# Collaborative welding robot cart

**Who and why**
- Small steel fabricators are short of welders. One welder should wheel the cart to a job, teach a seam by hand and let the arm weld it.
- It is a wheeled cabinet carrying a six-axis collaborative arm with a MIG torch. We build arm and cart; welding units are bought.

**Arm**
- 5 kg payload, torch included; 800 mm reach to the wrist; 180°/s per joint
- Seam repeats within 0.1 mm
- From the cart, welds a straight 350 mm seam at floor level in front of it
- Holds its pose when power fails

**Use away from the cart**
- Two people lift the arm onto steel work 10 mm or thicker, up to 2 m away: 40 kg at most
- It stays put on unprepared steel, dry or oily

**Cart**
- Passes a 900 mm doorway; 1,400 mm long and 1,300 mm high at most, arm parked
- 270 kg at most; rolls by hand, lifts by crane
- Carries all welding units and an 8-litre gas cylinder, 140 mm diameter

**Loads**
- 200 N on the hand grip: nothing breaks, tips or shifts
- 400 N on the push handle; 100 N tug on a lead

**Power and surroundings**
- 350 A welding at 30% duty; 400 V three-phase, 14 kW, 32 A outlet
- Arm joints to IP54, against grinding dust and splashes
- No welding current through arm or earth wires

**Interfaces**
- Tool flange: ISO 9409-1-50-4-M6
- Arm foot: four M8 and two 8 mm dowels on a 132 mm circle, as on customers' pedestals

**Volume and shop**
- 300 a year
- We have machining, sheet metal, welding, coating and electronics assembly, with suppliers for castings, forgings, mouldings, extrusions, rubber and standard drives.

**Design reasoning**

## What the brief asks of the arm

The worst static case is the arm stretched level. At the tool flange, the 5 kg payload gives 5 × 9.81 × 0.96 m = 47 Nm at the shoulder (J2). The links and the torch's overhang add about 74 Nm by estimate: **121 Nm**. At the first wrist joint (J4) the estimate is 12 Nm. A 200 N pull on the grip at about 1 m adds 200 Nm, so the joints must give way before anything breaks.

## Decisions

**1. The arm stands low, in front of the cabinet.** On the roof its shoulder would be 1,354 mm up. The torch tip gets at most about 1,380 mm from the shoulder, so it would reach the floor only by hanging almost straight down, through the cabinet. On a 50 mm plinth on the deck the shoulder is at 414 mm, and a straight 400 mm seam just above the floor is within the joint ranges. The arm is also easier to lift off.

**2. Three switchable magnets hold the base.** Clamps need an edge and bolts need holes. Four magnets would rock on uneven plate; three always sit. Each is rated at 270 kgf and stands on a 116 mm radius.
- Tipping: one magnet at 174 mm resists 2,650 N × 0.174 m = 461 Nm, on thick bare steel.
- Turning: with friction of 0.18, 3 × 2,650 × 0.18 × 0.116 = 166 Nm. Oily steel gives about 100 Nm.

Their seats on the folded 6 mm plate are milled after bending, so that the soles can lie in one plane. A 10 mm pole plate under the plinth's sheet carries the flux.

**3. Links of 425 and 395 mm, with a 102 mm wrist offset.** They add up to 922 mm. The upper arm stands 135 mm beside J1, so the forearm can fold past it for parking.

**4. Two joint sizes.** One size would save parts, but a large gear, motor and brake weigh 2.32 kg against 0.69 kg. Three large sets in the wrist would add 3 × 1.63 × 9.81 × 0.85 m = 41 Nm at J2, making 162 Nm, beyond its drive.

**5. Strain-wave gears.** A planetary gear with 3 arcminutes of backlash would let the tool move 0.8 mm at 0.96 m. The ratio is 101 with the flexspline fixed.

| | J1–J3 | J4–J6 |
|---|---|---|
| Needed | 121 Nm (J2) | 12 Nm (J4) |
| Motor through gear | 1.72 × 101 × 0.75 = 130 Nm | 0.3 × 101 × 0.6 = 18 Nm |
| Gear's average limit | 140 Nm | 14 Nm |
| Brake | 2.4 × 101 = 242 Nm | 0.3 × 101 = 30 Nm |

At 180°/s the motors turn at 3,030 rpm, within their 3,100. J1 holds no weight, so its brake has 1.6 Nm, or 162 Nm at the joint, to spare the magnets in an emergency stop; by the check below that is still too much.

**6. Each drive is a closed cartridge.** The motor case centres in the gear's rim. Shaft, brake and encoders stack behind it, so a drive can run on the bench before it meets a casting. The output flange sits in the neighbouring link's spigot with ten radial M4 screws (eight M3 in the wrist). At 242 Nm each M4 carries 242 / 0.0495 / 10 = 490 N. The housing's skirt slides over these screws, which leaves a 0.6 mm seam closed by a rubber lip. Axial screws outside the spigot would widen the 116 mm housing.

**7. Cast housings, drawn tubes.** Housings and elbow are A356, sand cast round cores with 4 mm walls. At 900 of each housing size a year, sand moulds suit the branched hollow better than a die with moving cores. The upper arm is an 88 mm 6061 tube. At its collar groove the stress is 121 Nm / 14,400 mm³ = 8 MPa, so stiffness matters more than strength. Tubes are bonded over 30 mm laps, 19 mm at the wrist, and cross pinned.

**8. Drive boards sit in the joints.** A central drive would send 18 motor phase wires through J1, besides brake and encoder wires. With a board under each cap, five wires pass through J1's 14 mm tube: a power pair, a bus pair and the brake line. A grommet closed at mid-range limits their twist to 175° each way.

**9. The arm is insulated from the work.** An 8 mm laminate ring and six bushes separate the foot from the magnet plate. The parked return clamp sits in an acetal cup, off the earthed deck.

**10. A welded frame carries the cabinet.** A folded 3 mm deck lies on two 50 × 30 mm tubes. Posts of 60 × 40 mm carry bolted 2 mm walls. Four folded 1.5 mm doors give access to spool, units and cable coils. The welder stands low and the gas cylinder behind the rear wall.

## Leads

- The arm cable has 4.0 m beyond its clip and the return lead is 3.6 m long.
- The torch's hose pack lies in two turns of 165 mm radius behind the left door; drawing them out frees about 2.5 m.
- Arm cable and button lead leave over a 55 mm radius saddle, between round horns.

## Bought parts

Gears, frameless motors, brakes, bearings, encoder rings, torch, magnets, castors, latches, 350 A welder, feeder, control box, power box and stop buttons.

## Making

- **Cast, then milled:** housings, elbow
- **Turned:** foot, flanges, motor cases, shafts, hubs, wire tubes, grip, riser
- **Moulded:** ABS caps, NBR seam seals, EPDM arm collars
- **Laser cut, folded where needed:** deck, plinth, walls, doors, brackets, lugs
- **Sawn and welded:** posts and rails. The frame is powder coated after welding.

## Assembly and service

1. Build and run each cartridge.
2. Tighten the base's magnets on a surface plate and bolt on the foot. Build up through J1 and J2 to the upper arm tube, tying in each loom before the next link covers it.
3. Bond J4's housing, forearm tube and elbow in a fixture. Build the other half from the tool flange back to J3, then join the halves.
4. Plug in the looms, close the grommets at mid-range, set the zeros and fit the caps.
5. Weld and coat the frame; fit castors, units, walls and roof.
6. Fit grip and torch, set the arm with its base on the plinth, and connect the leads.
7. Hang the doors and test the stop circuit.

For service, four screws open a cap. The encoder hub is the shaft's nut and frees the brake.

## Check against the brief

Not yet in the model that follows: J1's lower slip torque, the catch chains, the wider-set castors, the two safe channels that limit speed and torque, and the guard or scanner that keeps people clear of the torch. All five hold up its release, and so does the proof of the safe limits on speed and torque.

| Target | Verdict |
|---|---|
| 5 kg payload | To be tested. With the torch fitted and the rest of the payload at the flange, J2 has 130 Nm against 121 and J4 14 against 12, but the hose pack's pull on the forearm comes on top and could use up J2's 7% margin. With all 5 kg centred as far out as the torch, J4 and J5 would be overloaded: the buyer has to agree how far out the load may sit, or both need larger gears and motors, whose weight J2 must then carry too. If the hose's measured pull is too much for J2, the hose needs a support off the arm |
| 800 mm reach | Met: 922 mm |
| 180°/s | Not shown under load: 3,030 rpm against the motors' 3,100, but not together with full torque. Whether J2 can lift its 121 Nm that fast must be worked out from the motor's torque curve |
| Repeat within 0.1 mm | To be tested |
| 350 mm floor seam | Met: 400 mm |
| Holds without power | Met: brakes hold twice J2's load |
| Lifted mass 40 kg | To be tested: about 33 kg estimated |
| 2 m from the cart | To be tested: 2.5 m of hose is freed, which may fall short when the arm stretches away from the cart; the torch then needs a longer hose pack, and the cabinet room to stow it |
| Stays put, dry steel | **Missed**: J1's brake slips at 162 Nm plus gear friction, the base at about 166, and the friction exceeds the 4 Nm between them; cured as on oily steel |
| Stays put, oily steel | **Missed**: about 100 Nm, below J1's 150 Nm peak; J1 must run gently. Its torque limit and brake springs must come down until it yields, gear friction included, before the base slides on oily 10 mm plate with its mill scale on, where the magnets hold less than on the thick bare steel of this sum; its stops then take longer. The base's hold on such plate and the gear's friction have to be measured first, to set both |
| 900 × 1,400 × 1,300 mm | Met: 810 over the latches, or 836 over outward pedals once the castors are moved; 1,261 long with all pedals outward, 1,172 over the eyes |
| 270 kg | To be tested: 225 to 240 kg estimated |
| Rolls by hand, crane lift | To be tested: three castors carry 450 kg and two M10 eyes 340 kg at 45°, but welds and hanging angle are open |
| Units and cylinder | Met: all have places; two strapped cradles, 144 mm across, hold the 140 mm cylinder |
| 200 N on the grip | **Missed** as long as the arm has no catch chains. By estimated masses the cart stays upright: 86 + 200 × 1.32 = 350 Nm with the arm raised 45°, against about 225 × 9.81 × 0.185 m = 408 Nm sideways. Strength and the magnets' hold on painted steel are open; shifting as above. Three taut chains from the magnet plate, below the insulation, must hold the arm down if the magnets let go, as a single one stays slack when the arm falls towards it. They hook only to what the base stands on, since a chain from work to deck would lead welding current to earth; plate without edge or hole in reach needs lugs tacked on. The chains' strength, their tensioners and the eyes on magnet plate and plinth have still to be worked out |
| 400 N on the handle | Strength met, even with all of it down on one end: 400 × 160 / 770 mm³ = 83 MPa in the bar and 400 × 160 / 320 mm³ = 200 MPa in its foot plate, below the steel's 235 MPa. **Missed** sideways with locked castors: 400 × 1.07 = 428 Nm would just tip the cart, which resists with about 408. The castors must stand 60 mm further out on each side: 225 × 9.81 × 0.245 m = 541 Nm. Outward pedals then span 836 mm. A deck widened to 770 mm over the castors would meet J3's housing and the elbow when the upper arm swings down to the side, and would shut in the rear corner plates, so what carries the castors clear of both has still to be worked out. With the 33 kg arm lifted off, 192 × 9.81 × 0.24 m = 452 Nm is only 6% above the push, on estimated masses: tipping is still to be tested |
| 100 N lead tug | To be tested at the clips of arm cable and button lead, at the mains gland, and at the far ends of arm cable and button lead and the plugs of return lead and hose pack, which have no clip |
| 350 A at 30% | Current met: 350 A welder and torch. Their duty at 350 A isn't shown; both makers must confirm the 30% |
| 14 kW, 400 V, 32 A outlet | Met: 22 A in the mains lead; 1.732 × 400 V × 19 A + 230 V × 3 A = 13.9 kVA |
| IP54 joints | To be tested |
| No stray welding current | To be tested with the insulation fitted |
| Flange and foot patterns | Met: four M6 and a 6 mm dowel on 50 mm; four M8 and two 8 mm dowels on 132 mm |

Other trade-offs: contact is sensed from motor current, without torque sensors. Gear friction can hide a light touch, so drive boards and control box must limit joint speed, and any torque beyond what carries and moves the arm, through two safe channels, which the model so far has only for the stop buttons; this slows the arm near people. Both limits are set by measurement, low enough that contact forces and pressures keep to ISO/TS 15066, and each channel must be shown to act alone before the arm is released. The hot nozzle and bare wire end cannot be made safe that way, so people must keep clear of the torch while the arm runs by itself. The guard or scanner that ensures this is missing from the model and must be added before release. J1 to J3 have their full range only where cabinet, deck and torch are out of the way.

design.py (build123d, millimetres) builds the pieces and their assembly, and ends with product, the parts list, where each made piece names the folder of its shop programs. Part 1 of 5:

FILE: design.py
"""Collaborative welding cart: a six-axis 5 kg arm with a MIG torch, on a magnetic base, on a wheeled cabinet."""

import functools
import math
from collections import defaultdict, namedtuple
from itertools import groupby
from types import SimpleNamespace

from build123d import *


# ---------------------------------------------------------------- axes
SHOULDER_HEIGHT, UPPER_ARM, FOREARM, WRIST_OFFSET, FLANGE_OFFSET = 152, 425, 395, 102, 100
POSE = {"J1": 16, "J2": -94.5, "J3": 160, "J4": -185.5, "J5": 90, "J6": 0}
LIMITS = {"J1": (-175, 175), "J2": (-265, 85), "J3": (-160, 160), "J4": (-265, 85), "J5": (-175, 175), "J6": (-175, 175)}
JOINT_SPEED, PAYLOAD = 180, 5
GEAR_RATIO = 101  # 100:1 strain-wave set with the flexspline fixed

# ---------------------------------------------------------------- joint modules
# A module's z runs from its seam toward its cap, and its x out along the side branch.
SEAM_GAP, LEAD_IN = 0.6, 0.4
CLOSE, SNUG, SLIP, BOND, EPOXY = 0.01, 0.02, 0.04, 0.08, 0.2  # these come off the shaft's diameter
BEARING_GRIP = 0.006  # motor bearings: journals ground to k5, front seat K6; a tight outer ring also stands on a shoulder
TUBE_BEARING_GRIP = 0.012  # on its turning outer ring only
CAST_WALL, CAST_STOCK, CORE_PRINT = 4, 2.5, 25
BAY_W, BOSS_H, BOARD_CLEAR = 22, 14, 1.5
GASKET, GASKET_FITTED, CAP_WALL, CAP_PROUD = 2, 1.3, 2, 0.4
BOARD_T, READER_GAP, MOTOR_RING_T, OUTPUT_RING_T, RING_COLLAR, TUBE_BEARING_W, WAVE_ROOM = 1.6, 1.8, 2, 5, 0.4, 4, 1.6
WAVES, WAVE_PRESS = 4, 0.25
GEAR_COLLAR, GEAR_CLEAR, GEAR_RECESS, FLEXSPLINE_T, CASE_SCREW_SINK = 5, 0.3, 3, 0.7, 0.1
HUB_PITCH, HUB_THREAD_L, HUB_RUN_OUT, HUB_NOTCH, BRAKE_HUB_H = 0.5, 3.3, 1, 3, 4.5
WAVE_SCREW, WAVE_SCREW_L, RING_SCREW, RING_SCREW_L, SET_SCREW_ANGLES = 3, 3, 2, 5, (0, 90)
SPLINE_TEETH, SPLINE_W, SPLINE_DEPTH, SPLINE_PLAY = 8, 3, 1, 0.06
SEAL_GRIP, SEAL_SQUEEZE = 0.4, 0.5  # on the diameter
MARK_D, MARK_DEPTH, MARK_Z, MARK_TURN = 1.5, 0.5, 3, 90
DIAMOND_LAND, DIAMOND_W, DIAMOND_SHANK = 0.25, 0.75, 1.003  # of the pin's diameter
SPRUE_D, SPRUE_TAPER = 3.5, 0.05
HEAT_BLOCK, HEAT_BLOCK_Y, HEAT_BLOCK_GRIP, HEAT_PAD_PRESS = (28, 12, 23), 37.5, 15.7, 0.3
PILOT_H, TUBE_LIP, CORNER_ANGLE = 2, 1.5, 45
DRILL_POINT = 0.18  # of its diameter, at 140 degrees
PITCH = {2: 0.4, 2.5: 0.45, 3: 0.5, 4: 0.7, 5: 0.8, 6: 1, 8: 1.25, 10: 1.5, 12: 1, 16: 1.5, 22: 1.5, 25: 1.5}  # fine from M12 on


def module(**sizes):
    """A joint size, with the heights that follow from its stack."""
    m = SimpleNamespace(**sizes)
    m.gear_top = m.floor + m.gear_length
    m.gear_collar = m.gear_top - GEAR_COLLAR
    m.seat = m.gear_top + m.case_flange
    m.seat_top, m.case_screw_z = m.seat + m.ledge, m.seat - m.fine - CASE_SCREW_SINK
    m.plate_top = m.case_top + m.plate_t
    m.board = m.plate_top + m.pillar
    m.tube_top = m.board - READER_GAP
    m.ring_foot = m.tube_top - OUTPUT_RING_T
    m.hub_top, m.hub_floor = m.tube_top - 0.3, m.ring_foot - RING_COLLAR - TUBE_BEARING_W
    m.hub_start = m.plate_top + BRAKE_HUB_H
    m.shaft_start, m.shaft_end = m.floor + 2, m.hub_floor - 1
    m.thread_start = m.shaft_end - HUB_THREAD_L
    m.stub_end = m.thread_start - HUB_RUN_OUT
    m.wave_top = m.gear_top - PILOT_H - 0.5
    m.shaft_d, m.bearing_d, m.bearing_w = m.bearing
    m.rear_bearing_top = m.rear_bearing + m.bearing_w
    m.journal_end = m.rear_bearing_top - 0.3
    m.bay_half = CORNER_ANGLE - 180 / m.gear_n  # degrees from a bay's middle to its last gear screw
    m.spline_d = m.brake_bore - 2
    m.tie_post = m.pillar - 8
    m.dowel_head = (m.dowel_length - m.case_flange) / 2
    m.groove = (m.spigot_d - 0.7, 0, m.slide_h)  # for the slide ring: root diameter, from, to
    return m


LARGE = module(
    name="Large", od=116, bore=107, bay_d=110, centre=70, end=131, branch=65, root_d=110, blend=8, face_t=6,
    spigot_d=107, spigot_h=13, socket_d=99, throat_d=88, skirt_d=111, slide_h=2.5,
    screw=4, radial_n=10, radial_z=7.5, radial_length=10,
    floor=6, output_d=85, output_pcd=77, output_n=16, output_length=12,
    gear_size=25, gear_d=110, gear_length=34, gear_step=10, cup_d=60, pilot_d=88, gear_pcd=102, gear_n=12, gear_start=0, gear_screw=20,
    dowel=5, dowel_pcd=100, dowel_length=14, dowel_angle=195, case_flange=5, ledge=6, case_d=92, case_top=86,
    seal_d=35, seal_w=4, lip_d=33, bearing=(25, 37, 7), race_d=28.8, bearing_name="6805", front_bearing=43, rear_bearing=81,
    wave_strip=(2.5, 0.5), wave_free=2.5, preload=160,
    stator_d=76, stator_z=51, stator_h=32, rotor_d=46, rotor_seat=30, stub_d=24, flat=1, shaft_bore=18, hub_thread=21,
    plate_t=5, lead_r=35.5, lead_hole=9, fine=3, pillar_pcd=84, pillar=25, pillar_af=5, pillar_stud=10, board_screw=6,
    pin=4, pin_length=32, pin_pcd=84, pin_angle=120,
    brake_d=62, brake_h=16, brake_bore=32, brake_pcd=54, brake_grip=9.8, brake_screw=16, disc_d=48,
    tube_d=17, tube_bore=14, tube_bearing_d=23, tube_bearing_name="6703", ring_d=50, ring_bore=38, output_ring_d=30,
    board_d=94, board_hole=17, loom_d=4.4, notch=(36, 12), cap_screw=3, cap_screw_length=12, cap_pcd=103, boss_d=8, face_d=95, cap_lip=1.5, rim_h=4,
    rated=130, peak=150, motor_nm=1.72, motor_amps=12, bus_amps=17, brake_nm=2.4, brake_watts=9,
    grams=dict(gear=690, output=450, wave=170, stator=545, rotor=178, brake=260, disc=16, hub=11, washer=1.1, motor_ring=10, output_ring=16, bearing=22))
SMALL = module(
    name="Small", od=80, bore=72, bay_d=70.5, centre=59, end=102, branch=WRIST_OFFSET - 59, root_d=77, blend=6, face_t=4.5,
    spigot_d=69, spigot_h=10.5, socket_d=62, throat_d=54, skirt_d=75, slide_h=2.5,
    screw=3, radial_n=8, radial_z=6.3, radial_length=8,
    floor=4, output_d=50, output_pcd=44, output_n=8, output_length=8,
    gear_size=14, gear_d=70, gear_length=24, gear_step=8, cup_d=34, pilot_d=52, gear_pcd=64, gear_n=8, gear_start=22.5, gear_screw=12,
    dowel=3, dowel_pcd=64, dowel_length=10, dowel_angle=180, case_flange=3, ledge=4.5, case_d=58, case_top=59,
    seal_d=25, seal_w=3, lip_d=23, bearing=(17, 26, 5), race_d=19.9, bearing_name="6803", front_bearing=30.5, rear_bearing=56,
    wave_strip=(2, 0.3), wave_free=2.3, preload=65,
    stator_d=50, stator_z=37, stator_h=19, rotor_d=29, rotor_seat=20, stub_d=16, flat=0.4, shaft_bore=13, hub_thread=15,
    plate_t=5, lead_r=22.5, lead_hole=6, fine=2, pillar_pcd=54, pillar=23, pillar_af=3.5, pillar_stud=8, board_screw=5,
    pin=3, pin_length=30, pin_pcd=45, pin_angle=60,
    brake_d=38, brake_h=11, brake_bore=22, brake_pcd=33, brake_grip=8, brake_screw=12, disc_d=28,
    tube_d=12, tube_bore=10, tube_bearing_d=18, tube_bearing_name="6701", ring_d=38, ring_bore=29, output_ring_d=24,
    board_d=63, board_hole=12, loom_d=3.4, notch=(24, 10), cap_screw=2.5, cap_screw_length=10, cap_pcd=71, boss_d=7, face_d=63, cap_lip=1.2, rim_h=3.3,
    rated=14, peak=28, motor_nm=0.3, motor_amps=2.5, bus_amps=6, brake_nm=0.3, brake_watts=3,
    grams=dict(gear=245, output=145, wave=60, stator=135, rotor=40, brake=60, disc=4, hub=3, washer=0.35, motor_ring=6, output_ring=11, bearing=8))
BASE_BRAKE_NM = 1.6  # J1 holds no weight; its lighter springs spare the magnetic base in an emergency stop

# ---------------------------------------------------------------- links
FOOT_D, FOOT_RIM, FOOT_CONE_TOP, FOOT_BORE = 149, 15, 58, 102
FOOT_H = SHOULDER_HEIGHT - LARGE.centre
FOOT_PCD, FOOT_SCALLOP, FOOT_DOWEL = 132, 15, 8
FOOT_DOWEL_L, FOOT_DOWEL_PROUD = 20, 8
FOOT_RECESS_D, FOOT_RECESS, FOOT_LEDGE_PCD, LOOM_BAR_W, LOOM_BAR_T, LUG_T = 120, 7, 110, 9, 2, 1
BASE_SOCKET_ANGLE, BASE_SOCKET_Z, BASE_SOCKET_SEAT = 112.5, 62, 56.5
UPPER_TUBE_D, UPPER_TUBE_BORE, TUBE_LAP = 88, 81, 30
LINK_PIN, LINK_PIN_L, LINK_PIN_BED, UPPER_PIN_Z, FORE_PIN_Z = 4, 8, 4.4, 5.5, 22  # from the ends of the tubes
UPPER_TUBE_LENGTH = UPPER_ARM - 2 * (LARGE.branch + LARGE.spigot_h)
COLLAR_BAND, COLLAR_H, COLLAR_TIP_D = 11, 26, 92
COLLAR_LIP_D, COLLAR_LIP, COLLAR_GRIP = 86.4, 3, 2.2
COLLAR_GROOVES = [(COLLAR_LIP_D, z, z + COLLAR_LIP) for z in (COLLAR_H - LARGE.spigot_h - COLLAR_LIP, UPPER_TUBE_LENGTH + LARGE.spigot_h - COLLAR_H)]
FORE_TUBE_D, FORE_TUBE_BORE, ELBOW_BRANCH = 80, 74, 78
FORE_TUBE_LENGTH = FOREARM - ELBOW_BRANCH - SMALL.branch
ELBOW_DEPTH, ELBOW_BACK_D, ELBOW_CROWN, ELBOW_BLEND, ELBOW_BORE = 110, 98, 36, 10, 65
TOOL_H = FLANGE_OFFSET - SMALL.centre
ISO_PILOT, ISO_RECESS, ISO_STEP, ISO_PCD, ISO_DOWEL = 63, 31.5, 6.5, 50, 6  # ISO 9409-1-50-4-M6
TOOL_GROOVE = (SMALL.od - 1.2, -12, -11)
TOOL_FITTING_Z, TOOL_BUTTON_ANGLE, TOOL_SOCKET_ANGLE, TOOL_FITTING_SEAT = -21, 90, 180, 38.5
TOOL_SOCKET_PITCH = 1  # M8 x 1 of IEC 61076-2-104
TOOL_FLOOR, TOOL_PILLAR, TOOL_BOARD_D, TOOL_BOARD_PCD = -28, 5, 52, 22

# ---------------------------------------------------------------- grip and torch (heights from the wrist centre)
ADAPTER_D, ADAPTER_RECESS, GRIP_Z, BRACKET_Z, SLEEVE_Z, STUB_Z, STUB_TOP = 79, 6, 110, 200, 236, 263, 321
GRIP_D, GRIP_WAIST, GRIP_BORE, GRIP_FLOOR, GRIP_PILOT, GRIP_FOOT_PCD, GRIP_TOP_PCD = 72, 56, 46, 8, 16, 30, 59
STUB_DISC_D, STUB_DISC_H, STUB_D, STUB_SPIGOT, STUB_BORE, STUB_SLOT = 66, 7, 26, 23, 31, 8
SLEEVE_SCREW_Z, SLEEVE_SCREW_ANGLES, SLEEVE_GRIP, LEAD_Z, LEAD_D = 9, (65, 115, 270), 20, 12, 3.5
KEYPAD_Z, KEYPAD_SEAT = 172, 32
TOOL_DOWEL_L, TOOL_DOWEL_PROUD = 9, 4.5  # two stand back to back in the adapter, and clock the grip on the flange
TORCH_OFFSET, TORCH_SHANK, TORCH_CUFF_Z, TORCH_NUT_Z, TORCH_NECK_Z, TORCH_KNEE_Z = 157, 30, 192, 293, 316, 393
TORCH_LEAD_Z, TORCH_KEY_W, TORCH_KEY_PLAY, TORCH_KEY_TO, MOUNT_DOWEL, MOUNT_DOWEL_L, CLAMP_DOWEL_Y = 212, 4, 0.16, 17, 3, 10, 5.5
CONDUIT_D, CONDUIT_ROOT, CONDUIT_PITCH, CONDUIT_R, CONDUIT_RIBS = 39, 34, 6, 600, 23
NECK_D, NECK_BEND, NECK_RADIUS, NOZZLE_D, NOZZLE_SEAT, NOZZLE_START, NOZZLE_END = 20, 30, 75, 25, 47, 60, 152
BRACKET_W, BRACKET_REACH, CLAMP_D, CLAMP_H, CLAMP_SCREWS, CLAMP_EAR_W, PINCH_Y, SLIT = 18, 131, 50, 21, (114, 125), 28, -27, 2
HOLDER_AT, BAND_W, BAND_TOP, ROD_START, ROD_END, ROD_D, RING_AT, RING_BORE, RING_TURN = 208, 22, 60, 80, 125, 12, 170, 46, 25
RING_W, RING_WALL, RING_EAR_X, RING_EAR_T = 12, 3.5, 32, 5
ROD_CLAMP_W, ROD_CLAMP_T, ROD_CLAMP_TOP, ROD_EAR_Z, ROD_EAR_X, ROD_SLIT, KNOB_X, KNOB_STUD = 18, 22, 118, 92, 38, 1, 28, 20

# ---------------------------------------------------------------- magnetic base
BASE_AT, BASE_TURN, FOOT_TURN = (2, -153), 62, -11
MAGNET_R, MAGNET_W, MAGNET_L, MAGNET_H, MAGNET_COVER_H, SHOE_T = 116, 50, 68, 50, 16, 3
MAGNET_SCREW_Y, MAGNET_SCREW_Z, HANDLE_Z, HANDLE_D, HANDLE_L = 27, 19, 104, 18, 54
COVER_SCREWS, COVER_SCREW_SINK = (27, 52), 7
PLATE_T, PLATE_TOP, PLATE_SKIRT, PLATE_FLANK = 6, 40, 36, 87
SEAT_STOCK = 0.8  # milled off the magnets' three flanges
RISER_D, RISER_BORE, RISER_H, INSULATOR_T, RISER_PCD = FOOT_D, 84, 28, 8, 106
BUSH_D, BUSH_COLLAR_D, BUSH_COLLAR_T, RISER_BOLTS, RISER_WASHER_T = 12, 24, 3, 6, 2

# ---------------------------------------------------------------- cart (the front wall's face is y = 0)
DECK_TOP, DECK_T, DECK_SKIRT, DECK_HALF, DECK_FRONT, DECK_CUT = 136, 3, 36, 325, -374, (80, 134)
DECK_REAR = DECK_FRONT + 1200
PLINTH_H, PLINTH_HALF, PLINTH_FRONT, PLINTH_CUT = 50, 273, -367, (110, 195)
POLE_PLATE_D, POLE_PLATE_T = 296, 10
CABINET_HALF, CABINET_TOP, CABINET_DEPTH, WALL_T = 360, 1126, 640, 2
POST_W, POST_DEPTH, POST_X, TUBE_WALL, RAIL_H, TOP_BAR_W, TOP_BAR_T = 60, 40, 308, 2.5, 20, 80, 15
POST_INSIDE, POST_OUTSIDE = POST_X - POST_W / 2, POST_X + POST_W / 2
ROOF_Z = CABINET_TOP - WALL_T
POST_H = ROOF_Z - TOP_BAR_T - DECK_TOP
FRAME_DEPTH = CABINET_DEPTH - 2 * WALL_T
POST_Y = (FRAME_DEPTH - POST_DEPTH) / 2
RAIL_SCREW_X, SHELF_Z, SHELF_HALF, SHELF_LIP = 200, 760, 275, 20
SHELF_WINDOW = (135, -150, 190, 170, 20)  # x, y, width, depth, radius
DECK_RAIL, DECK_RAIL_X = (50, 30, 1160), 130
WALL_SCREW_X, WALL_SCREW_Z = 294, [1032 - 108 * k for k in range(7)]
SLOT_X, SLOT_TOP, SLOT_PITCH, SLOT_COUNT, SLOT_SIZE = 270, 1054, 27, 33, (7, 18)
WALL_WINDOWS = [(175, 1055, 50, 25, 1), (175, 637, 50, 25, 1), (220, 894, 60, 247, 10)]  # x, z, width, height, radius; on both sides
LOW_OPENING = (0, 458.5, 500, 281, 2)
REAR_WINDOW, VENT_AT, VENT_PITCH, VENT_COUNT, VENT_HOLE = (-230, 1000, 90, 150, 10), (172, 421), 14, (11, 6), 11
CABLE_WINDOW, SWITCH_WINDOW, FAN_VENTS = (125, 670, 160, 100, 20), (108, 950, 84, 110, 10), [(-172, 225), (-172, 421)]
GLAND_AT, GLAND_D, MAINS_D = (200, 550), 25, 16
ANTENNA_AT, ANTENNA_D, ANTENNA_H, ANTENNA_STUD, ANTENNA_STUD_L, ANTENNA_SOCKET = (-75, 990), 46, 15, 12, 12, (60, 130)
RIVET_NUT_D, RIVET_NUT_L, RIVET_NUT_THREAD, STUD_FOOT = 7, 10, 6, 3
PANEL_T, PANEL_DEPTH, PANEL_X = 1.5, 17, 378
UPPER_PANEL, LOWER_PANEL, LONG_PANEL = (700, CABINET_TOP), (210, 694), (161, 694)
HINGE_AT, HINGE_INSET, HINGE_PIN, HINGE_PIN_L, HINGE_T, DOOR_SWING = (371, 8), 60, 5, 14, 6, 90
STAY_AT, STAY_L, STAY_W, STAY_INSET, STAY_RAIL_T, STAY_SHOULDER, STAY_SLOT = (368, 118), 200, 14, 24, 2.5, (7, 3), 7.5
LATCH_Y, LATCH_D, LATCH_FLATS, LATCH_GRIP, CAM_T, CAM_W, CAM_REACH, KEEPER_Y = 575, 22, 20, 16, 4, 16, 42, 609
SILL_X, SILL_TOP, SILL_R, RIB_T, CORNER_PLATE_T = 380, 159, 40, 6, 3
SILL_BOTTOM = DECK_TOP - DECK_SKIRT
CORNER_SCREWS = [(357, 138), (339, 115), (WALL_SCREW_X, 158)]
EYE_X, EYE_Y = 335, 270
CASTOR_X, CASTOR_Y, CASTOR_PLATE, CASTOR_HOLES, PAD_T = 238, (-263, 758), (84, 64), (66, 46), 10
WHEEL_D, WHEEL_W, TRAIL, CASTOR_PLATE_T = 100, 32, 20, 4
PEDAL_REACH, PEDAL_Z, PEDAL_W = 120, 72, 36
CASTOR_H = DECK_TOP - DECK_T - PAD_T
# Bought units as (width, depth, height), and where they stand
WELDER, FEEDER, CONTROL_BOX, POWER_BOX, STOP_BOX = (270, 500, 340), (200, 340, 250), (260, 340, 170), (200, 160, 250), (70, 110, 55)
UNIT_FOOT, UNIT_FOOT_T, STOP_D, STOP_STEM = 20, 3, 22, 8
WELDER_AT, FEEDER_AT, CONTROL_AT, POWER_AT, STOP_AT = (-120, 340), (-150, 400), (-135, 320), (150, 470), (190, 940)
CYLINDER_D, CYLINDER_H, CYLINDER_AT, CYLINDER_BRACKETS, BRACKET_T, BRACKET_LEG = 140, 680, (-60, 730), (300, 700), 3, 36
CRADLE_HALF, CRADLE_R, HOOK_AT, HOOK_D, HOOK_L, HOOK_SLOT, STRAP_W, STRAP_T, STRAP_Z = 100, 72, (74, -48), 5, 28, (22, 7), 25, 1.5, 10
PUSH_BAR_D, PUSH_BAR_WALL, PUSH_BAR_R, PUSH_BAR_REACH, PUSH_BAR_Z, BAR_FOOT_W, BAR_FOOT_T = 25, 2, 50, 160, 1070, 36, 8
GUIDE_AT, GUIDE_BORE, GUIDE_SEAT, GUIDE_D, GUIDE_PCD, GUIDE_H, GUIDE_T = (-90, 540), 56, 72, 96, 85, 14, 6
RETURN_COIL_AT, ARM_COIL_AT, BUTTON_COIL_AT, BUTTON_BOX_AT, EARTH_STUD_AT = (200, 470), (215, 135), (100, 290), (-100, 370), (235, 300)
CUP_BORE, CUP_D, CUP_H, CUP_FLOOR, CUP_FLANGE_D, CUP_FLANGE_T, CUP_PCD = 62, 70, 32, 8, 98, 6, 84
SADDLE_X, SADDLE_W, SADDLE_R, SADDLE_FLAT, HORN_D, HORN_R, HORN_H = -12, 84, 55, 10, 12, 20, 40
ARM_CABLE_D, BUTTON_LEAD_D, CLIP_T = 8.5, 6, 1


# ================================================================ features
ON_FLOOR = (Align.CENTER, Align.CENTER, Align.MIN)
HANGING = (Align.CENTER, Align.CENTER, Align.MAX)
FLIP = Rot(180, 0, 0)
Bore = namedtuple("Bore", "kind place d depth blind sink pitch")  # drilled from place, down its z
HOLES = {}


def corners(points, lead):
    """The points anticlockwise, with a chamfer of lead on each square outside corner."""
    if sum(a[0] * b[1] - b[0] * a[1] for a, b in zip(points, points[1:] + points[:1])) < 0:
        points = points[::-1]
    out = []
    for before, here, after in zip(points[-1:] + points, points, points[1:] + points[:1]):
        p = Vector(*here[:2])
        u, v = p - Vector(*before[:2]), Vector(*after[:2]) - p
        if lead and len(here) == 2 and p.X > 0 and u.normalized().cross(v.normalized()).Z > 0.999:
            size = min(lead, 0.4 * u.length, 0.4 * v.length)
            out += [tuple(p - u.normalized() * size)[:2], tuple(p + v.normalized() * size)[:2]]
        else:
            out.append(here)
    return out


def outline(points, plane=Plane.XY, lead=0):
    """A closed sketch through (u, v) or (u, v, corner radius)."""
    points = corners(list(points), lead)
    with BuildSketch(plane) as sketch:
        Polygon(*[p[:2] for p in points], align=None)
        for u, v, radius in (p for p in points if len(p) == 3 and p[2]):
            fillet(sketch.vertices().sort_by_distance((u, v, 0))[0], radius)
    return sketch.sketch


def turned(profile, lead=LEAD_IN, at=Location(), mode=Mode.ADD):
    """Revolves (diameter, z) or (diameter, z, corner radius) about the z axis of at."""
    plane = Plane(at * Plane.XZ.location)
    revolve(outline([(p[0] / 2, *p[1:]) for p in profile], plane, lead), Axis(plane.origin, plane.y_dir), mode=mode)


def sleeve(bore, d, z0, z1):
    return [(bore, z0), (d, z0), (d, z1), (bore, z1)]


def bolt_circle(pcd, count, z, start=0, from_below=False):
    return [Rot(0, 0, start + 360 * k / count) * Pos(pcd / 2, 0, z) * Rot(180 * from_below, 0, 0) for k in range(count)]


def facing_out(radius, z, angle):
    return Rot(0, 0, angle) * Pos(radius, 0, z) * Rot(0, 90, 0)


def radial(m, d):
    return [facing_out(d / 2, m.radial_z, 360 * (k + 0.5) / m.radial_n) for k in range(m.radial_n)]


def grid(width, depth, z=0):
    return [Pos(i * width / 2, j * depth / 2, z) for i in (-1, 1) for j in (-1, 1)]


def on(frame, places):
    return [frame * p for p in places]


def holes(kind, places, d, depth, blind=False, sink=0, pitch=0):
    """kind: drill, tap, ream or spot (a flat-bottomed counterbore)."""
    return [Bore(kind, p, d, depth, blind, sink, pitch or PITCH.get(d, 0)) for p in places]


def clearance(places, screw, depth, sunk=False):
    d = {2: 2.4, 2.5: 2.9, 3: 3.4, 4: 4.5, 5: 5.5, 6: 6.6, 8: 9, 10: 11}[screw]
    return holes("drill", places, d, depth, sink=round(2.24 * screw, 2) * sunk)


def drilled_depth(hole):
    """How deep the drill's full diameter goes in a blind hole."""
    return hole.depth + {"tap": 2 * hole.pitch, "ream": 1}.get(hole.kind, 0)


def pilot_drill(hole):
    return round(hole.d - {"tap": hole.pitch, "ream": 0.2}.get(hole.kind, 0), 2)


@functools.cache
def hole_shape(hole):
    above = 0.2
    profile = [(0, above), (hole.sink + 2 * above, above), (hole.d, (hole.d - hole.sink) / 2)] if hole.sink else [(0, above), (hole.d, above)]
    profile.append((hole.d, -hole.depth))
    if hole.blind:
        d, depth = pilot_drill(hole), drilled_depth(hole)
        profile += [(d, -hole.depth), (d, -depth)] * (d != hole.d) + [(0, -depth - DRILL_POINT * d)]
    else:
        profile.append((0, -hole.depth))
    with BuildPart(mode=Mode.PRIVATE) as shape:
        turned(profile, 0, Rot(0, 0, 30))
    return shape.part


def drill(name):
    """Cuts the holes listed for that piece, one pattern after another."""
    for size, pattern in groupby(HOLES[name], lambda hole: hole._replace(place=None)):
        add([hole.place * hole_shape(size) for hole in pattern], mode=Mode.SUBTRACT)


def flat_on(m, z0, z1, mode, play=0):
    """The driving flat of a motor shaft's end: cut from the shaft, or left standing in a hub's bore."""
    with Locations((m.stub_d / 2 - m.flat + play, 0, z0)):
        Box(m.flat + 0.2, m.stub_d / 2, z1 - z0, align=(Align.MIN, Align.CENTER, Align.MIN), mode=mode)


# A folded sheet lies on z = 0 with its flanges standing up. folds: {edge number: outside height}.
Sheet = namedtuple("Sheet", "t radius points folds")
Flange = namedtuple("Flange", "start end leg ears")
SHEETS = {}


def rectangle(x0, y0, x1, y1):
    return [(x0, y0), (x1, y0), (x1, y1), (x0, y1)]


def unfolded(sheet):
    """The corners of the face that stays flat, and the flanges on its edges."""
    points, count = [Vector(*p) for p in sheet.points], len(sheet.points)
    ways = [(points[(k + 1) % count] - points[k]).normalized() for k in range(count)]
    setback = [(sheet.t + sheet.radius) * (k in sheet.folds) for k in range(count)]
    flat, ears = [], []
    for k in range(count):
        u, v = ways[k - 1], ways[k]
        flat.append(points[k] + (v * setback[k - 1] - u * setback[k]) / u.cross(v).Z)
        meeting = setback[k] and setback[k - 1]
        ears.append(round(sheet.radius * math.tan(math.radians(u.get_angle(v) / 2)) - 0.3, 1) if meeting else 0)
    return flat, [Flange(flat[k], flat[(k + 1) % count], height - setback[k], (ears[k], ears[(k + 1) % count])) for k, height in sheet.folds.items()]


def folded(name):
    sheet = SHEETS[name]
    t, r = sheet.t, sheet.radius
    flat, flanges = unfolded(sheet)
    extrude(outline([(p.X, p.Y) for p in flat]), t)
    for flange in flanges:
        way, length = (flange.end - flange.start).normalized(), (flange.end - flange.start).length
        across = Plane(flange.start + Vector(0, 0, r + t), x_dir=(way.Y, -way.X, 0), z_dir=-way)
        with BuildSketch(across) as bend:
            Circle(r + t)
            Circle(r, mode=Mode.SUBTRACT)
            Rectangle(r + t, r + t, align=(Align.MIN, Align.MAX), mode=Mode.INTERSECT)
        extrude(bend.sketch, length, dir=way)
        extrude(outline(rectangle(r, 0, r + t, flange.leg), across.offset(flange.ears[0])), length + sum(flange.ears), dir=way)


def window(x, y, width, height, radius):
    with BuildSketch(Plane((x, y, 0))) as opening:
        RectangleRounded(width, height, radius)
    extrude(opening.sketch, WALL_T, mode=Mode.SUBTRACT)


# ================================================================ joint modules
def side_face(m):
    """The seam at the end of a housing's branch, with z pointing out."""
    return Pos(m.branch, 0, m.centre) * Rot(0, 90, 0)


def spigot(m):
    """The ring that takes the next output flange, from its outer root to its throat."""
    return [(m.groove[0], 0), (m.groove[0], m.slide_h), (m.spigot_d, m.slide_h, 0), (m.spigot_d, m.spigot_h), (m.socket_d, m.spigot_h), (m.socket_d, 0), (m.throat_d, 0)]


def spigot_holes(m, frame=Location()):
    return clearance(on(frame, radial(m, m.spigot_d)), m.screw, (m.spigot_d - m.socket_d) / 2 + 0.5, sunk=True)


def plug_holes(m, bore):
    return holes("tap", radial(m, m.socket_d), m.screw, (m.socket_d - bore) / 2 + 0.5)


def gear_circle(m, z, from_below=False):
    return bolt_circle(m.gear_pcd, m.gear_n, z, m.gear_start, from_below)


def dowel_place(m, z, from_below=False):
    return bolt_circle(m.dowel_pcd, 1, z, m.dowel_angle, from_below)


def output_circle(m, z):
    return bolt_circle(m.output_pcd, m.output_n, z, from_below=True)


def pillar_circle(m, z):
    return bolt_circle(m.pillar_pcd, 4, z, CORNER_ANGLE)


def cap_circle(m, z):
    return bolt_circle(m.cap_pcd, 4, z, CORNER_ANGLE)


def brake_circle(m, z):
    return bolt_circle(m.brake_pcd, 3, z)


def case_circle(m, z, from_below=False):
    return bolt_circle(m.dowel_pcd, 4, z, CORNER_ANGLE, from_below)


def board_pins(m, z):
    """Two dowel pins beside the pillars give the board, and so the encoders' readers, one place on the brake plate."""
    return bolt_circle(m.pin_pcd, 2, z, m.pin_angle)


def wave_screws(m, out, on_flat=0):
    """The wave generator's set screws, so far out from the shaft; the first bears on the driving flat."""
    return [facing_out(m.stub_d / 2 + out - on_flat * (angle == 0), m.wave_top - 6, angle) for angle in SET_SCREW_ANGLES]


def ring_screws(m, out):
    """The output encoder ring's set screws, so far out from the wire tube."""
    return [facing_out((m.tube_d - SNUG) / 2 + out, 0.8 * RING_SCREW, angle) for angle in SET_SCREW_ANGLES]


def tie_post_place(m):
    return bolt_circle(m.pillar_pcd, 1, m.plate_top)


def heat_block_screws(z):
    return [Pos(s * (HEAT_BLOCK[0] / 2 - 4), 2, z) for s in (-1, 1)]


def zero_mark(m, z, angle, frame=Location()):
    """The marks on the two sides of each seam line up when the arm stands upright; the encoders' zeros are set there, with a two-pin gauge.
    They lie on the housings' flanks, clear of the blends."""
    return holes("drill", [frame * facing_out(m.od / 2, z, angle + MARK_TURN)], MARK_D, MARK_DEPTH, blind=True)


for size in (LARGE, SMALL):
    HOLES.update({f"{size.name} {piece}": listed for piece, listed in {
        "housing": clearance(gear_circle(size, size.seat, True), size.screw, size.ledge + 1)
        + holes("ream", dowel_place(size, size.seat, True), size.dowel, size.ledge + 1.5)
        + holes("tap", cap_circle(size, size.end), size.cap_screw, 8.5, blind=True)
        + spigot_holes(size, side_face(size)) + zero_mark(size, MARK_Z + 1, 0) + zero_mark(size, -MARK_Z, 180, side_face(size)),
        "output flange": clearance(output_circle(size, 0), size.screw, size.floor) + plug_holes(size, size.output_d),
        "motor case": clearance(gear_circle(size, size.gear_top, True), size.screw, size.case_flange)
        + holes("ream", dowel_place(size, size.gear_top, True), size.dowel, size.case_flange)
        + holes("tap", pillar_circle(size, size.case_top), size.fine, size.pillar_stud - size.plate_t + 1, blind=True)
        + holes("spot", case_circle(size, size.seat), 1.8 * size.fine + 0.6, size.seat - size.case_screw_z) + clearance(case_circle(size, size.gear_top, True), size.fine, size.case_flange),
        "brake plate": holes("drill", pillar_circle(size, size.plate_top), size.fine + 0.2, size.plate_t)
        + holes("drill", bolt_circle(2 * size.lead_r, 1, size.plate_top, 180), size.lead_hole, size.plate_t + PILOT_H)
        + holes("tap", brake_circle(size, size.plate_top), size.fine, size.plate_t + PILOT_H) + holes("tap", tie_post_place(size), size.fine, size.plate_t)
        + holes("ream", board_pins(size, size.plate_top), size.pin, size.plate_t + PILOT_H * (size.pin_pcd < size.stator_d)),
        "rim": clearance(cap_circle(size, size.rim_h), size.cap_screw, size.rim_h - size.cap_lip, sunk=True),
        "cap gasket": clearance(cap_circle(size, GASKET), size.cap_screw, GASKET),
        "cap": clearance(cap_circle(size, size.cap_lip), size.cap_screw, size.cap_lip),
        "drive board": holes("drill", pillar_circle(size, BOARD_T), size.fine + 0.2, BOARD_T) + holes("drill", board_pins(size, BOARD_T), size.pin + 0.05, BOARD_T),
        "gear": holes("tap", gear_circle(size, size.gear_top), size.screw, 2.75 * size.screw) + holes("tap", case_circle(size, size.gear_top), size.fine, 7)
        + holes("ream", dowel_place(size, size.gear_top), size.dowel, size.dowel_head),
        "gear output": holes("tap", output_circle(size, size.floor), size.screw, 2 * size.screw),
        "wave generator": holes("tap", wave_screws(size, 3), WAVE_SCREW, 3.5 + size.flat),
        "output encoder ring": holes("tap", ring_screws(size, (size.output_ring_d - size.tube_d) / 2), RING_SCREW, (size.output_ring_d - size.tube_d) / 2 + 0.5),
        "brake": clearance(brake_circle(size, size.brake_h), size.fine, size.brake_h)
        + holes("spot", brake_circle(size, size.brake_h), 2 * size.fine + 0.1, size.brake_h - size.brake_grip),
    }.items()})
HEAT_BLOCK_AT = Pos(0, HEAT_BLOCK_Y, LARGE.plate_top)
HOLES["Heat block"] = (holes("spot", heat_block_screws(HEAT_BLOCK[2]), 6, HEAT_BLOCK[2] - HEAT_BLOCK_GRIP)
                       + clearance(heat_block_screws(HEAT_BLOCK[2]), LARGE.fine, HEAT_BLOCK[2]))
HOLES["Large brake plate"] += holes("tap", on(HEAT_BLOCK_AT, heat_block_screws(0)), LARGE.fine, LARGE.plate_t)


@functools.cache
def housing_skin(od, end, centre, branch, root_d, blend):
    """Barrel and branch with their blend, running on past all three faces."""
    with BuildPart() as skin:
        turned(sleeve(0, od, -20, end + 20), 0, Rot(0, 0, 180))
        with Locations(Pos(0, 0, centre) * Rot(0, 90, 0)):
            Cone(root_d / 2, od - root_d / 2, 2 * branch, align=ON_FLOOR)
        fillet(skin.edges().filter_by(GeomType.BSPLINE), blend)
    return skin.part


def skin_of(m):
    return housing_skin(m.od, m.end, m.centre, m.branch, m.root_d, m.blend)


def housing_room(m):
    """The cored hollow as cast, with the ledge for the cartridge and four bosses for the cap's screws"""
    bore, ledge_bore, collar_bore, ledge_d = m.od - 2 * CAST_WALL, m.case_d - 2 * CAST_STOCK, m.gear_d - 3.5, max(m.bore, m.bay_d) + 3
    with BuildPart() as room:
        turned(sleeve(0, bore, -CORE_PRINT, m.seat), 0, Rot(0, 0, 180))
        turned(sleeve(0, m.bore, m.seat, m.end + CORE_PRINT), 0, Rot(0, 0, 180))
        turned([(0, -m.branch), (m.root_d - 2 * CAST_WALL, -m.branch), (bore - 1, -m.face_t - 0.5, 2), (m.throat_d, -m.face_t),
                (m.throat_d, m.spigot_h + CORE_PRINT), (0, m.spigot_h + CORE_PRINT)], 0, side_face(m))
        turned([(ledge_bore, m.seat - 1.6), (collar_bore, m.seat - 2), (collar_bore, m.gear_collar - 1.6), (ledge_d, m.gear_collar - 2),
                (ledge_d, m.seat_top + 2), (ledge_bore, m.seat_top + 1.6)], 0, Rot(0, 0, 180), Mode.SUBTRACT)
        with BuildSketch(Plane.XY.offset(m.end - BOSS_H)):
            with PolarLocations(m.cap_pcd / 2 + 3, 4, CORNER_ANGLE):
                SlotCenterToCenter(6, m.boss_d)
        extrude(amount=BOSS_H + CORE_PRINT, mode=Mode.SUBTRACT)
    return room.part


def screw_bays(m):
    """Four bays between the bosses are milled down to the ledge, so that no gear screw passes or bears on a cast face"""
    with BuildLine(mode=Mode.PRIVATE) as middle:
        CenterArc((0, 0), (m.bay_d - BAY_W) / 2, -m.bay_half, 2 * m.bay_half)
    with BuildSketch(Plane.XY.offset(m.seat_top)) as bays:
        for quarter in range(4):
            SlotArc(middle.wire(), BAY_W, 90 * quarter)
    return bays.sketch


def make_housing(m):
    """One bored pilot takes the cartridge by its motor case; the bosses are milled back for the drive board to pass."""
    skin, room, bays, collar, ledge_top = skin_of(m), housing_room(m), screw_bays(m), m.gear_d + GEAR_CLEAR, m.seat_top + CAST_STOCK
    with BuildPart() as housing:
        add(skin)
        with Locations((m.branch, 0, SEAM_GAP)):
            Box(2 * m.od, 2 * m.od, m.end - SEAM_GAP, align=(Align.MAX, Align.CENTER, Align.MIN), mode=Mode.INTERSECT)
        add(room, mode=Mode.SUBTRACT)
        turned([*spigot(m)[:-1], (m.socket_d, -1, 0), (m.groove[0], -1, 0)], at=side_face(m))
        turned([(0, SEAM_GAP), (m.skirt_d + 2 * LEAD_IN, SEAM_GAP), (m.skirt_d, SEAM_GAP + LEAD_IN), (m.skirt_d, m.gear_collar),
                (collar, m.gear_collar), (collar, m.seat), (m.case_d + 2 * LEAD_IN, m.seat),
                (m.case_d, m.seat + LEAD_IN), (m.case_d, ledge_top), (0, ledge_top)], 0, Rot(0, 0, 180), Mode.SUBTRACT)
        extrude(bays, m.end - m.seat_top, mode=Mode.SUBTRACT)
        turned(sleeve(0, m.board_d + 2 * BOARD_CLEAR, m.end - BOSS_H - 1, m.end), 0, mode=Mode.SUBTRACT)
        drill(f"{m.name} housing")
    return housing.part


def make_output_flange(m):
    with BuildPart() as flange:
        turned([(m.tube_bore, 0, 1), (m.socket_d - SLIP, 0), (m.socket_d - SLIP, m.spigot_h), (m.output_d, m.spigot_h), (m.output_d, m.floor),
                (m.tube_d, m.floor), (m.tube_d, TUBE_LIP), (m.tube_bore, TUBE_LIP, 0)])
        drill(f"{m.name} output flange")
    return flange.part


def make_motor_case(m):
    """Its nose centres in the gear's rim, 1 clear of the diaphragm, and four screws close the two as a cartridge.
    Nose, brake plate and stub, 0.01 each, leave the wave generator 0.014 off centre at most"""
    nose = m.gear_top - PILOT_H
    bearing_top, seat = m.front_bearing + m.bearing_w, m.bearing_d - BEARING_GRIP
    with BuildPart() as case:
        turned([(m.seal_d, nose), (m.pilot_d - CLOSE, nose), (m.pilot_d - CLOSE, m.gear_top), (m.gear_d - 0.3, m.gear_top, 0), (m.gear_d - 0.3, m.seat),
                (m.case_d - SNUG, m.seat), (m.case_d - SNUG, m.case_top), (m.stator_d, m.case_top), (m.stator_d, m.stator_z),
                (m.stator_d - 4, m.stator_z), (m.stator_d - 4, bearing_top), (seat, bearing_top), (seat, m.front_bearing),
                (m.lip_d, m.front_bearing), (m.lip_d, nose + m.seal_w), (m.seal_d, nose + m.seal_w)])
        drill(f"{m.name} motor case")
    return case.part


def make_brake_plate(m):
    pocket, pilot, boss = m.rear_bearing_top + WAVE_ROOM, m.case_top - PILOT_H, m.bearing_d + 5
    with BuildPart() as plate:
        turned([(m.bearing_d, m.rear_bearing), (boss, m.rear_bearing), (boss, pilot), (m.stator_d - CLOSE, pilot), (m.stator_d - CLOSE, m.case_top),
                (m.case_d - 0.1, m.case_top), (m.case_d - 0.1, m.plate_top), (m.lip_d, m.plate_top), (m.lip_d, pocket), (m.bearing_d, pocket)], 0.3)
        drill(f"{m.name} brake plate")
    return plate.part


def shaft_flats(m):
    """The stretches of the motor shaft that drive the wave generator and the brake's hub."""
    return [(m.shaft_start, m.wave_top - 1), (m.plate_top - 1, m.stub_end)]


def make_motor_shaft(m, grinding_stock=0):
    journal, shoulder, collar = m.shaft_d + BEARING_GRIP + grinding_stock, m.race_d - 0.8, m.rotor_seat + 2
    front, rotor, stub = m.front_bearing + m.bearing_w, m.stator_z + 3, m.stub_d - CLOSE + grinding_stock
    with BuildPart() as shaft:
        turned([(m.shaft_bore, m.shaft_start), (stub, m.shaft_start), (stub, m.wave_top), (journal, m.wave_top), (journal, front),
                (shoulder, front), (shoulder, m.stator_z), (collar, m.stator_z), (collar, rotor), (m.rotor_seat - BOND, rotor),
                (m.rotor_seat - BOND, m.rear_bearing - 2), (shoulder, m.rear_bearing - 2), (shoulder, m.rear_bearing), (journal, m.rear_bearing),
                (journal, m.journal_end), (stub, m.journal_end), (stub, m.stub_end), (m.hub_thread, m.stub_end),
                (m.hub_thread, m.shaft_end), (m.shaft_bore, m.shaft_end)], 0.3)
        for z0, z1 in shaft_flats(m):
            flat_on(m, z0, z1, Mode.SUBTRACT)
    return shaft.part


def make_wire_tube(m, grinding_stock=0):
    """Bonded in the output flange only: with the encoder ring's screws eased, the two draw out from the front"""
    with BuildPart() as tube:
        turned(sleeve(m.tube_bore, m.tube_d - SNUG + grinding_stock, TUBE_LIP, m.tube_top), 0.3)
    return tube.part


def make_encoder_hub(m, finished=True):
    """The motor shaft's nut: centred on the ground stub, it clamps brake hub and rear bearing, and unscrews with the motor's encoder ring
    and the wire tube's bearing. Its notches take the spanner, and the key for the output ring's set screws"""
    neck, cup, seat, core = m.brake_bore - 1.5, m.ring_bore + 4, m.tube_bearing_d - TUBE_BEARING_GRIP, m.hub_thread - HUB_PITCH * (not finished)
    under, floor, step, relief = m.plate_top + m.brake_h + 0.5, m.ring_foot - RING_COLLAR, m.tube_top - MOTOR_RING_T, m.hub_thread + 0.6
    with BuildPart() as hub:
        turned([(m.stub_d, m.hub_start), (neck, m.hub_start), (neck, under), (cup, under), (cup, step), (m.ring_bore - SLIP, step), (m.ring_bore - SLIP, m.hub_top),
                (m.output_ring_d + 1, m.hub_top), (m.output_ring_d + 1, floor), (seat, floor), (seat, m.hub_floor), (relief, m.hub_floor, 0), (relief, m.hub_floor - 0.5),
                (core, m.hub_floor - 0.5, 0), (core, m.thread_start + 0.2, 0), (m.stub_d, m.thread_start + 0.2)], 0.3)
        if finished:
            with Locations(*[Rot(0, 0, angle) * Pos(0, 0, m.ring_foot) for angle in SET_SCREW_ANGLES]):
                Box(cup, HUB_NOTCH, OUTPUT_RING_T, align=(Align.MIN, Align.CENTER, Align.MIN), mode=Mode.SUBTRACT)
    return hub.part


def make_output_encoder_ring(m):
    """Its collar stands on the inner ring of the tube's bearing, which sets the reading gap"""
    with BuildPart() as ring:
        turned([(m.tube_d, -RING_COLLAR), (m.tube_d + 1.8, -RING_COLLAR), (m.tube_d + 1.8, 0), (m.output_ring_d, 0),
                (m.output_ring_d, OUTPUT_RING_T), (m.tube_d, OUTPUT_RING_T)], 0.1)
        drill(f"{m.name} output encoder ring")
    return ring.part


def make_slide_ring(m):
    """The seam's seal: stretched into the spigot's groove, its greased lip presses on the skirt's bore"""
    root, lip, top = m.groove[0] - SEAL_GRIP, m.skirt_d + SEAL_SQUEEZE, m.slide_h - 0.1
    with BuildPart() as ring:
        turned([(root, 0), (lip - 2.2, 0), (lip, top - 0.5), (lip, top), (lip - 1.2, top), (lip - 2.6, top / 2, 0.3), (lip - 3.4, top), (root, top)], 0)
    return ring.part


def make_heat_block():
    """Leads the bridge's heat from under a large drive board into the brake plate and the housing"""
    with BuildPart() as block:
        Box(*HEAT_BLOCK, align=ON_FLOOR)
        drill("Heat block")
    return block.part


def make_heat_pad():
    with BuildPart() as pad:
        Box(*HEAT_BLOCK[:2], LARGE.pillar - HEAT_BLOCK[2] + HEAT_PAD_PRESS, align=ON_FLOOR)
    return pad.part


def cap_sprue(m, end):
    ceiling = m.rim_h + CAP_PROUD - CAP_WALL
    return [(0, end), (SPRUE_D - SPRUE_TAPER * (ceiling - end), end), (SPRUE_D, ceiling), (0, ceiling)]


def make_cap(m):
    """The sprue's stub stands inside, in the middle, away from gasket and rim"""
    top = m.rim_h + CAP_PROUD
    with BuildPart() as cap:
        turned([(0, top - CAP_WALL), (m.face_d - 2 * CAP_WALL - 0.6, top - CAP_WALL, 0.6), (m.face_d - 2 * CAP_WALL - 0.2, 0), (m.od - 2.4, 0), (m.od - 2.5, m.cap_lip),
                (m.face_d - 0.3, m.cap_lip, 0.5), (m.face_d - 0.6, top, 0.8), (0, top)], 0)
        turned(cap_sprue(m, 0), 0)
        drill(f"{m.name} cap")
    return cap.part


def make_rim(m):
    """The screwed ring that presses the cap onto its gasket, until its own edge stands on the housing."""
    with BuildPart() as rim:
        turned([(m.od - 2, -GASKET_FITTED), (m.od, -GASKET_FITTED), (m.od, m.rim_h, 1.2), (m.face_d, m.rim_h), (m.face_d, m.cap_lip), (m.od - 2, m.cap_lip)], 0.3)
        drill(f"{m.name} rim")
    return rim.part


def make_cap_gasket(m):
    """Closed-cell silicone foam: squeezed 35% it presses with 0.06 MPa, which bows a large rim 0.03 between its four screws"""
    with BuildPart() as gasket:
        turned(sleeve(m.cap_pcd - m.boss_d, m.od - 2.4, 0, GASKET), 0)
        drill(f"{m.name} cap gasket")
    return gasket.part


def make_drive_board(m):
    """The notch lets the motor's and the brake's leads up"""
    with BuildPart() as board:
        with BuildSketch():
            Circle(m.board_d / 2)
            Circle(m.board_hole / 2, mode=Mode.SUBTRACT)
            with Locations((-m.notch[0], 0)):
                RectangleRounded(20, m.notch[1], 2, align=(Align.MAX, Align.CENTER), mode=Mode.SUBTRACT)
        extrude(amount=BOARD_T)
        drill(f"{m.name} drive board")
    return board.part


def make_wire_grommet(m):
    """Sits in the board's hole and grips the loom, so that it twists in the tube and not at its plugs"""
    d = m.board_hole + 0.2
    with BuildPart() as grommet:
        turned([(0, -0.8), (d, -0.8), (d, BOARD_T), (d + 1.4, BOARD_T), (d + 1.4, BOARD_T + 0.8), (0, BOARD_T + 0.8)], 0.3)
        Cylinder(m.loom_d / 2, 6, mode=Mode.SUBTRACT)
        Box(d, 0.3, 6, align=(Align.MIN, Align.CENTER, Align.CENTER), mode=Mode.SUBTRACT)
    return grommet.part

def make_gear(m):
    """The gear unit's fixed part: outer ring of the crossed-roller bearing, and the hat-shaped flexspline with the centring bore in its rim"""
    diaphragm = m.gear_top - GEAR_RECESS
    brim = diaphragm - FLEXSPLINE_T
    with BuildPart() as gear:
        turned([(m.cup_d, m.shaft_start), (m.cup_d + 2 * FLEXSPLINE_T, m.shaft_start), (m.cup_d + 2 * FLEXSPLINE_T, brim), (m.output_d + 0.1, brim),
                (m.output_d + 0.1, m.floor + m.gear_step), (m.gear_d - SLIP, m.floor + m.gear_step), (m.gear_d - SLIP, m.gear_top),
                (m.pilot_d, m.gear_top), (m.pilot_d, diaphragm), (m.cup_d, diaphragm)], 0.2)
        turned(roller_track(m, 0.1), 0, mode=Mode.SUBTRACT)
        drill(f"{m.name} gear")
    return gear.part


def roller_track(m, play):
    z, half = m.floor + m.gear_step + 6, 2.5 + play
    return [(m.output_d - 2 * half, z), (m.output_d, z - half), (m.output_d + 2 * half, z), (m.output_d, z + half)]


def make_gear_output(m):
    """The rigid spline, with the bearing's inner ring and rollers"""
    teeth, top = m.floor + m.gear_step + 3, m.gear_top - GEAR_RECESS - 1.5
    with BuildPart() as ring:
        turned([(m.cup_d + 1.6, m.floor), (m.output_d - SLIP, m.floor), (m.output_d - SLIP, top), (m.cup_d + 6, top), (m.cup_d + 6, teeth), (m.cup_d + 1.6, teeth)])
        turned(roller_track(m, 0), 0)
        drill(f"{m.name} gear output")
    return ring.part


def make_wave_generator(m):
    cam_top = m.shaft_start + m.gear_step
    with BuildPart() as wave:
        turned([(m.stub_d, m.shaft_start), (m.cup_d - 0.2, m.shaft_start), (m.cup_d - 0.2, cam_top), (m.stub_d + 6, cam_top),
                (m.stub_d + 6, m.wave_top), (m.stub_d, m.wave_top)], 0.2)
        flat_on(m, m.shaft_start + 1, m.wave_top - 2, Mode.ADD, SLIP / 2)
        drill(f"{m.name} wave generator")
    return wave.part


def make_stator(m):
    """Twelve wound teeth between two potted end turns"""
    bore, d = m.rotor_d + 1, m.stator_d - BOND
    with BuildPart() as stator:
        turned([(bore + 3, 0), (d, 0), (d, m.stator_h - 4), (d - 1, m.stator_h - 4), (d - 1, m.stator_h), (bore + 3, m.stator_h),
                (bore + 3, m.stator_h - 4), (bore, m.stator_h - 4), (bore, 3), (bore + 3, 3)])
        with Locations((0, 0, 1)), PolarLocations(bore / 2, 12, 15):
            Box(2, 1.5, m.stator_h - 2, align=ON_FLOOR, mode=Mode.SUBTRACT)
    return stator.part


def make_brake(m):
    """Coil body, armature and pressure plate round the friction disc's slot"""
    with BuildPart() as brake:
        turned([(m.brake_bore, 0), (m.brake_d, 0), (m.brake_d, m.brake_h), (m.brake_bore, m.brake_h), (m.brake_bore, 3.6),
                (m.disc_d + 1, 3.6), (m.disc_d + 1, 1.4), (m.brake_bore, 1.4)], 0.2)
        drill(f"{m.name} brake")
    return brake.part


def brake_spline(m, z, play=0):
    with BuildSketch(Plane.XY.offset(z)) as spline:
        Circle(m.spline_d / 2 - SPLINE_DEPTH + play)
        with PolarLocations(m.spline_d / 2, SPLINE_TEETH):
            Rectangle(4 * SPLINE_DEPTH, SPLINE_W + play)
        Circle(m.spline_d / 2 + play, mode=Mode.INTERSECT)
    return spline.sketch


def make_brake_hub(m):
    """Clamped on the motor shaft's flat, between the rear bearing and the encoder hub; its splines turn the friction disc"""
    foot = m.rear_bearing_top - m.plate_top
    with BuildPart() as hub:
        extrude(brake_spline(m, 1), BRAKE_HUB_H - 1)
        turned(sleeve(0, m.race_d - 1, foot, 1), 0.2)
        turned(sleeve(m.stub_d, m.spline_d + 1, foot, BRAKE_HUB_H), 0.2, mode=Mode.INTERSECT)
        flat_on(m, -0.5, BRAKE_HUB_H - 0.3, Mode.ADD, SLIP / 2)
    return hub.part


def make_brake_disc(m):
    """Slides freely on the hub's splines, so that the armature clamps it to the pressure plate and both faces grip"""
    with BuildPart() as disc:
        turned(sleeve(0, m.disc_d, 1.5, 3.5), 0.2)
        extrude(brake_spline(m, 1.5, SPLINE_PLAY), 2, mode=Mode.SUBTRACT)
    return disc.part


def make_ring(bore, d, height, lead=0.3):
    """Rotors, encoder rings and washers."""
    with BuildPart() as ring:
        turned(sleeve(bore, d, 0, height), lead)
    return ring.part


def ball_ring(bore, race, d, width, ball, outer):
    """A ring of a ball bearing; the row of balls goes with the inner one."""
    with BuildPart() as ring:
        turned(sleeve(race + ball / 4, d, 0, width) if outer else sleeve(bore, race, 0, width), min(0.3, ball / 4))
        half = ball / 2 + 0.02 * outer
        turned(sleeve(race - 1, race + 2 * half, width / 2 - half, width / 2 + half), 0, mode=Mode.SUBTRACT if outer else Mode.ADD)
    return ring.part


def make_bearing_ring(m, outer):
    return ball_ring(m.shaft_d, m.race_d, m.bearing_d, m.bearing_w, 1.6, outer)


def make_tube_bearing_ring(m, outer):
    return ball_ring(m.tube_d, m.tube_d + 2, m.tube_bearing_d, TUBE_BEARING_W, 0.8, outer)


def make_wave_washer(m):
    """Preloads the motor's bearings by more than the wave generator's thrust at peak torque (120 and 40 N); its crests are drawn into the brake plate"""
    width, thickness = m.wave_strip
    rise = WAVE_ROOM + WAVE_PRESS - thickness
    with BuildPart() as washer:
        for wave in range(WAVES):
            with BuildSketch(*[Plane(Rot(0, 0, 360 / WAVES * (wave + k / 8)) * Pos(m.bearing_d / 2 - 0.3, 0, rise * lift) * Plane.XZ.location)
                               for k, lift in enumerate((0, 0, 0.25, 0.75, 1, 1, 0.75, 0.25, 0))]):
                Rectangle(width, thickness, align=(Align.MAX, Align.MIN))
            loft(ruled=True)
    return washer.part


def make_shaft_seal(m):
    """Keeps the gear's grease from motor, brake and encoders"""
    lip, d = m.shaft_d - 0.4, m.seal_d + 0.25
    with BuildPart() as seal:
        turned([(lip, 0.4), (m.shaft_d + 2, 0.4), (m.shaft_d + 3, m.seal_w - 1), (m.seal_d - 2.4, m.seal_w - 1), (m.seal_d - 2.4, 0),
                (d, 0), (d, m.seal_w), (m.shaft_d + 1, m.seal_w), (lip, 1.2)], 0.3)
    return seal.part


def make_pillar(thread, across_flats, height, stud):
    with BuildPart() as pillar:
        with BuildSketch():
            RegularPolygon(across_flats / 2, 6, major_radius=False, rotation=30)
        extrude(amount=height)
        Cylinder(thread / 2, stud, align=HANGING)
        with Locations((0, 0, height)):
            Cylinder(thread / 2, pillar_thread(thread, height), align=HANGING, mode=Mode.SUBTRACT)
    return pillar.part


def pillar_thread(thread, height):
    return min(2.5 * thread, height - 0.8)


# ================================================================ links
FOOT_BOLTS = bolt_circle(FOOT_PCD, 4, FOOT_RIM - FOOT_H)
BASE_SOCKET = facing_out(BASE_SOCKET_SEAT, BASE_SOCKET_Z - FOOT_H, BASE_SOCKET_ANGLE)
FOOT_LEDGE = Rot(0, 0, BASE_SOCKET_ANGLE) * Pos(0, 0, FOOT_RECESS - FOOT_H) * FLIP
FOOT_EARTH = FOOT_LEDGE * bolt_circle(FOOT_LEDGE_PCD, 1, 0, -CORNER_ANGLE)[0]
HOLES["Loom bar"] = clearance(bolt_circle(FOOT_LEDGE_PCD, 2, LOOM_BAR_T), 3, LOOM_BAR_T)
HOLES["Foot"] = (holes("spot", bolt_circle(FOOT_PCD, 4, -15), FOOT_SCALLOP, FOOT_H - FOOT_RIM - 15) + clearance(FOOT_BOLTS, 8, FOOT_RIM)
                 + holes("ream", bolt_circle(FOOT_PCD, 2, -FOOT_H, CORNER_ANGLE, True), FOOT_DOWEL, 8.5, blind=True)
                 + holes("spot", [BASE_SOCKET * Pos(0, 0, 4)], 22, 4) + holes("tap", [BASE_SOCKET], 16, 7) + spigot_holes(LARGE) + zero_mark(LARGE, -MARK_Z, 270)
                 + holes("tap", on(FOOT_LEDGE, bolt_circle(FOOT_LEDGE_PCD, 2, 0)), 3, 7.5, blind=True) + holes("tap", [FOOT_EARTH], 4, 8.5, blind=True))


def make_foot():
    m = LARGE
    with BuildPart() as foot:
        turned([(FOOT_RECESS_D, -FOOT_H), (FOOT_D, -FOOT_H), (FOOT_D, FOOT_RIM + 2 - FOOT_H, 6), (m.od, FOOT_CONE_TOP - FOOT_H, 30), (m.od, 0),
                *spigot(m), (m.throat_d, -m.face_t), (FOOT_BORE, -m.face_t), (FOOT_BORE, FOOT_RECESS - FOOT_H), (FOOT_RECESS_D, FOOT_RECESS - FOOT_H)])
        drill("Foot")
    return foot.part


def make_loom_bar():
    """Spans the foot, for the tie that keeps J1's twist from the socket"""
    with BuildPart() as bar:
        with BuildSketch():
            SlotCenterToCenter(FOOT_LEDGE_PCD, LOOM_BAR_W)
        extrude(amount=LOOM_BAR_T)
        drill("Loom bar")
    return bar.part


def pin_holes(d, bore, *heights, bedded=False):
    """Two cross pins back up each bonded lap. They are pressed into the inner piece and bedded in epoxy in the tube's wider holes, so the two needn't line up;
    the link cures in a fixture, which holds J2, J3 and J4 parallel."""
    places = [facing_out(d / 2, z, angle) for z in heights for angle in (90, 270)]
    return holes("drill" if bedded else "ream", places, LINK_PIN_BED if bedded else LINK_PIN, (d - bore) / 2 + 0.5)


HOLES["Tube flange"] = plug_holes(LARGE, UPPER_TUBE_BORE - 7) + pin_holes(UPPER_TUBE_BORE, UPPER_TUBE_BORE - 7, LARGE.spigot_h + UPPER_PIN_Z)
HOLES["Forearm plug"] = plug_holes(SMALL, SMALL.output_d) + pin_holes(FORE_TUBE_BORE, FORE_TUBE_BORE - 7, FORE_PIN_Z)
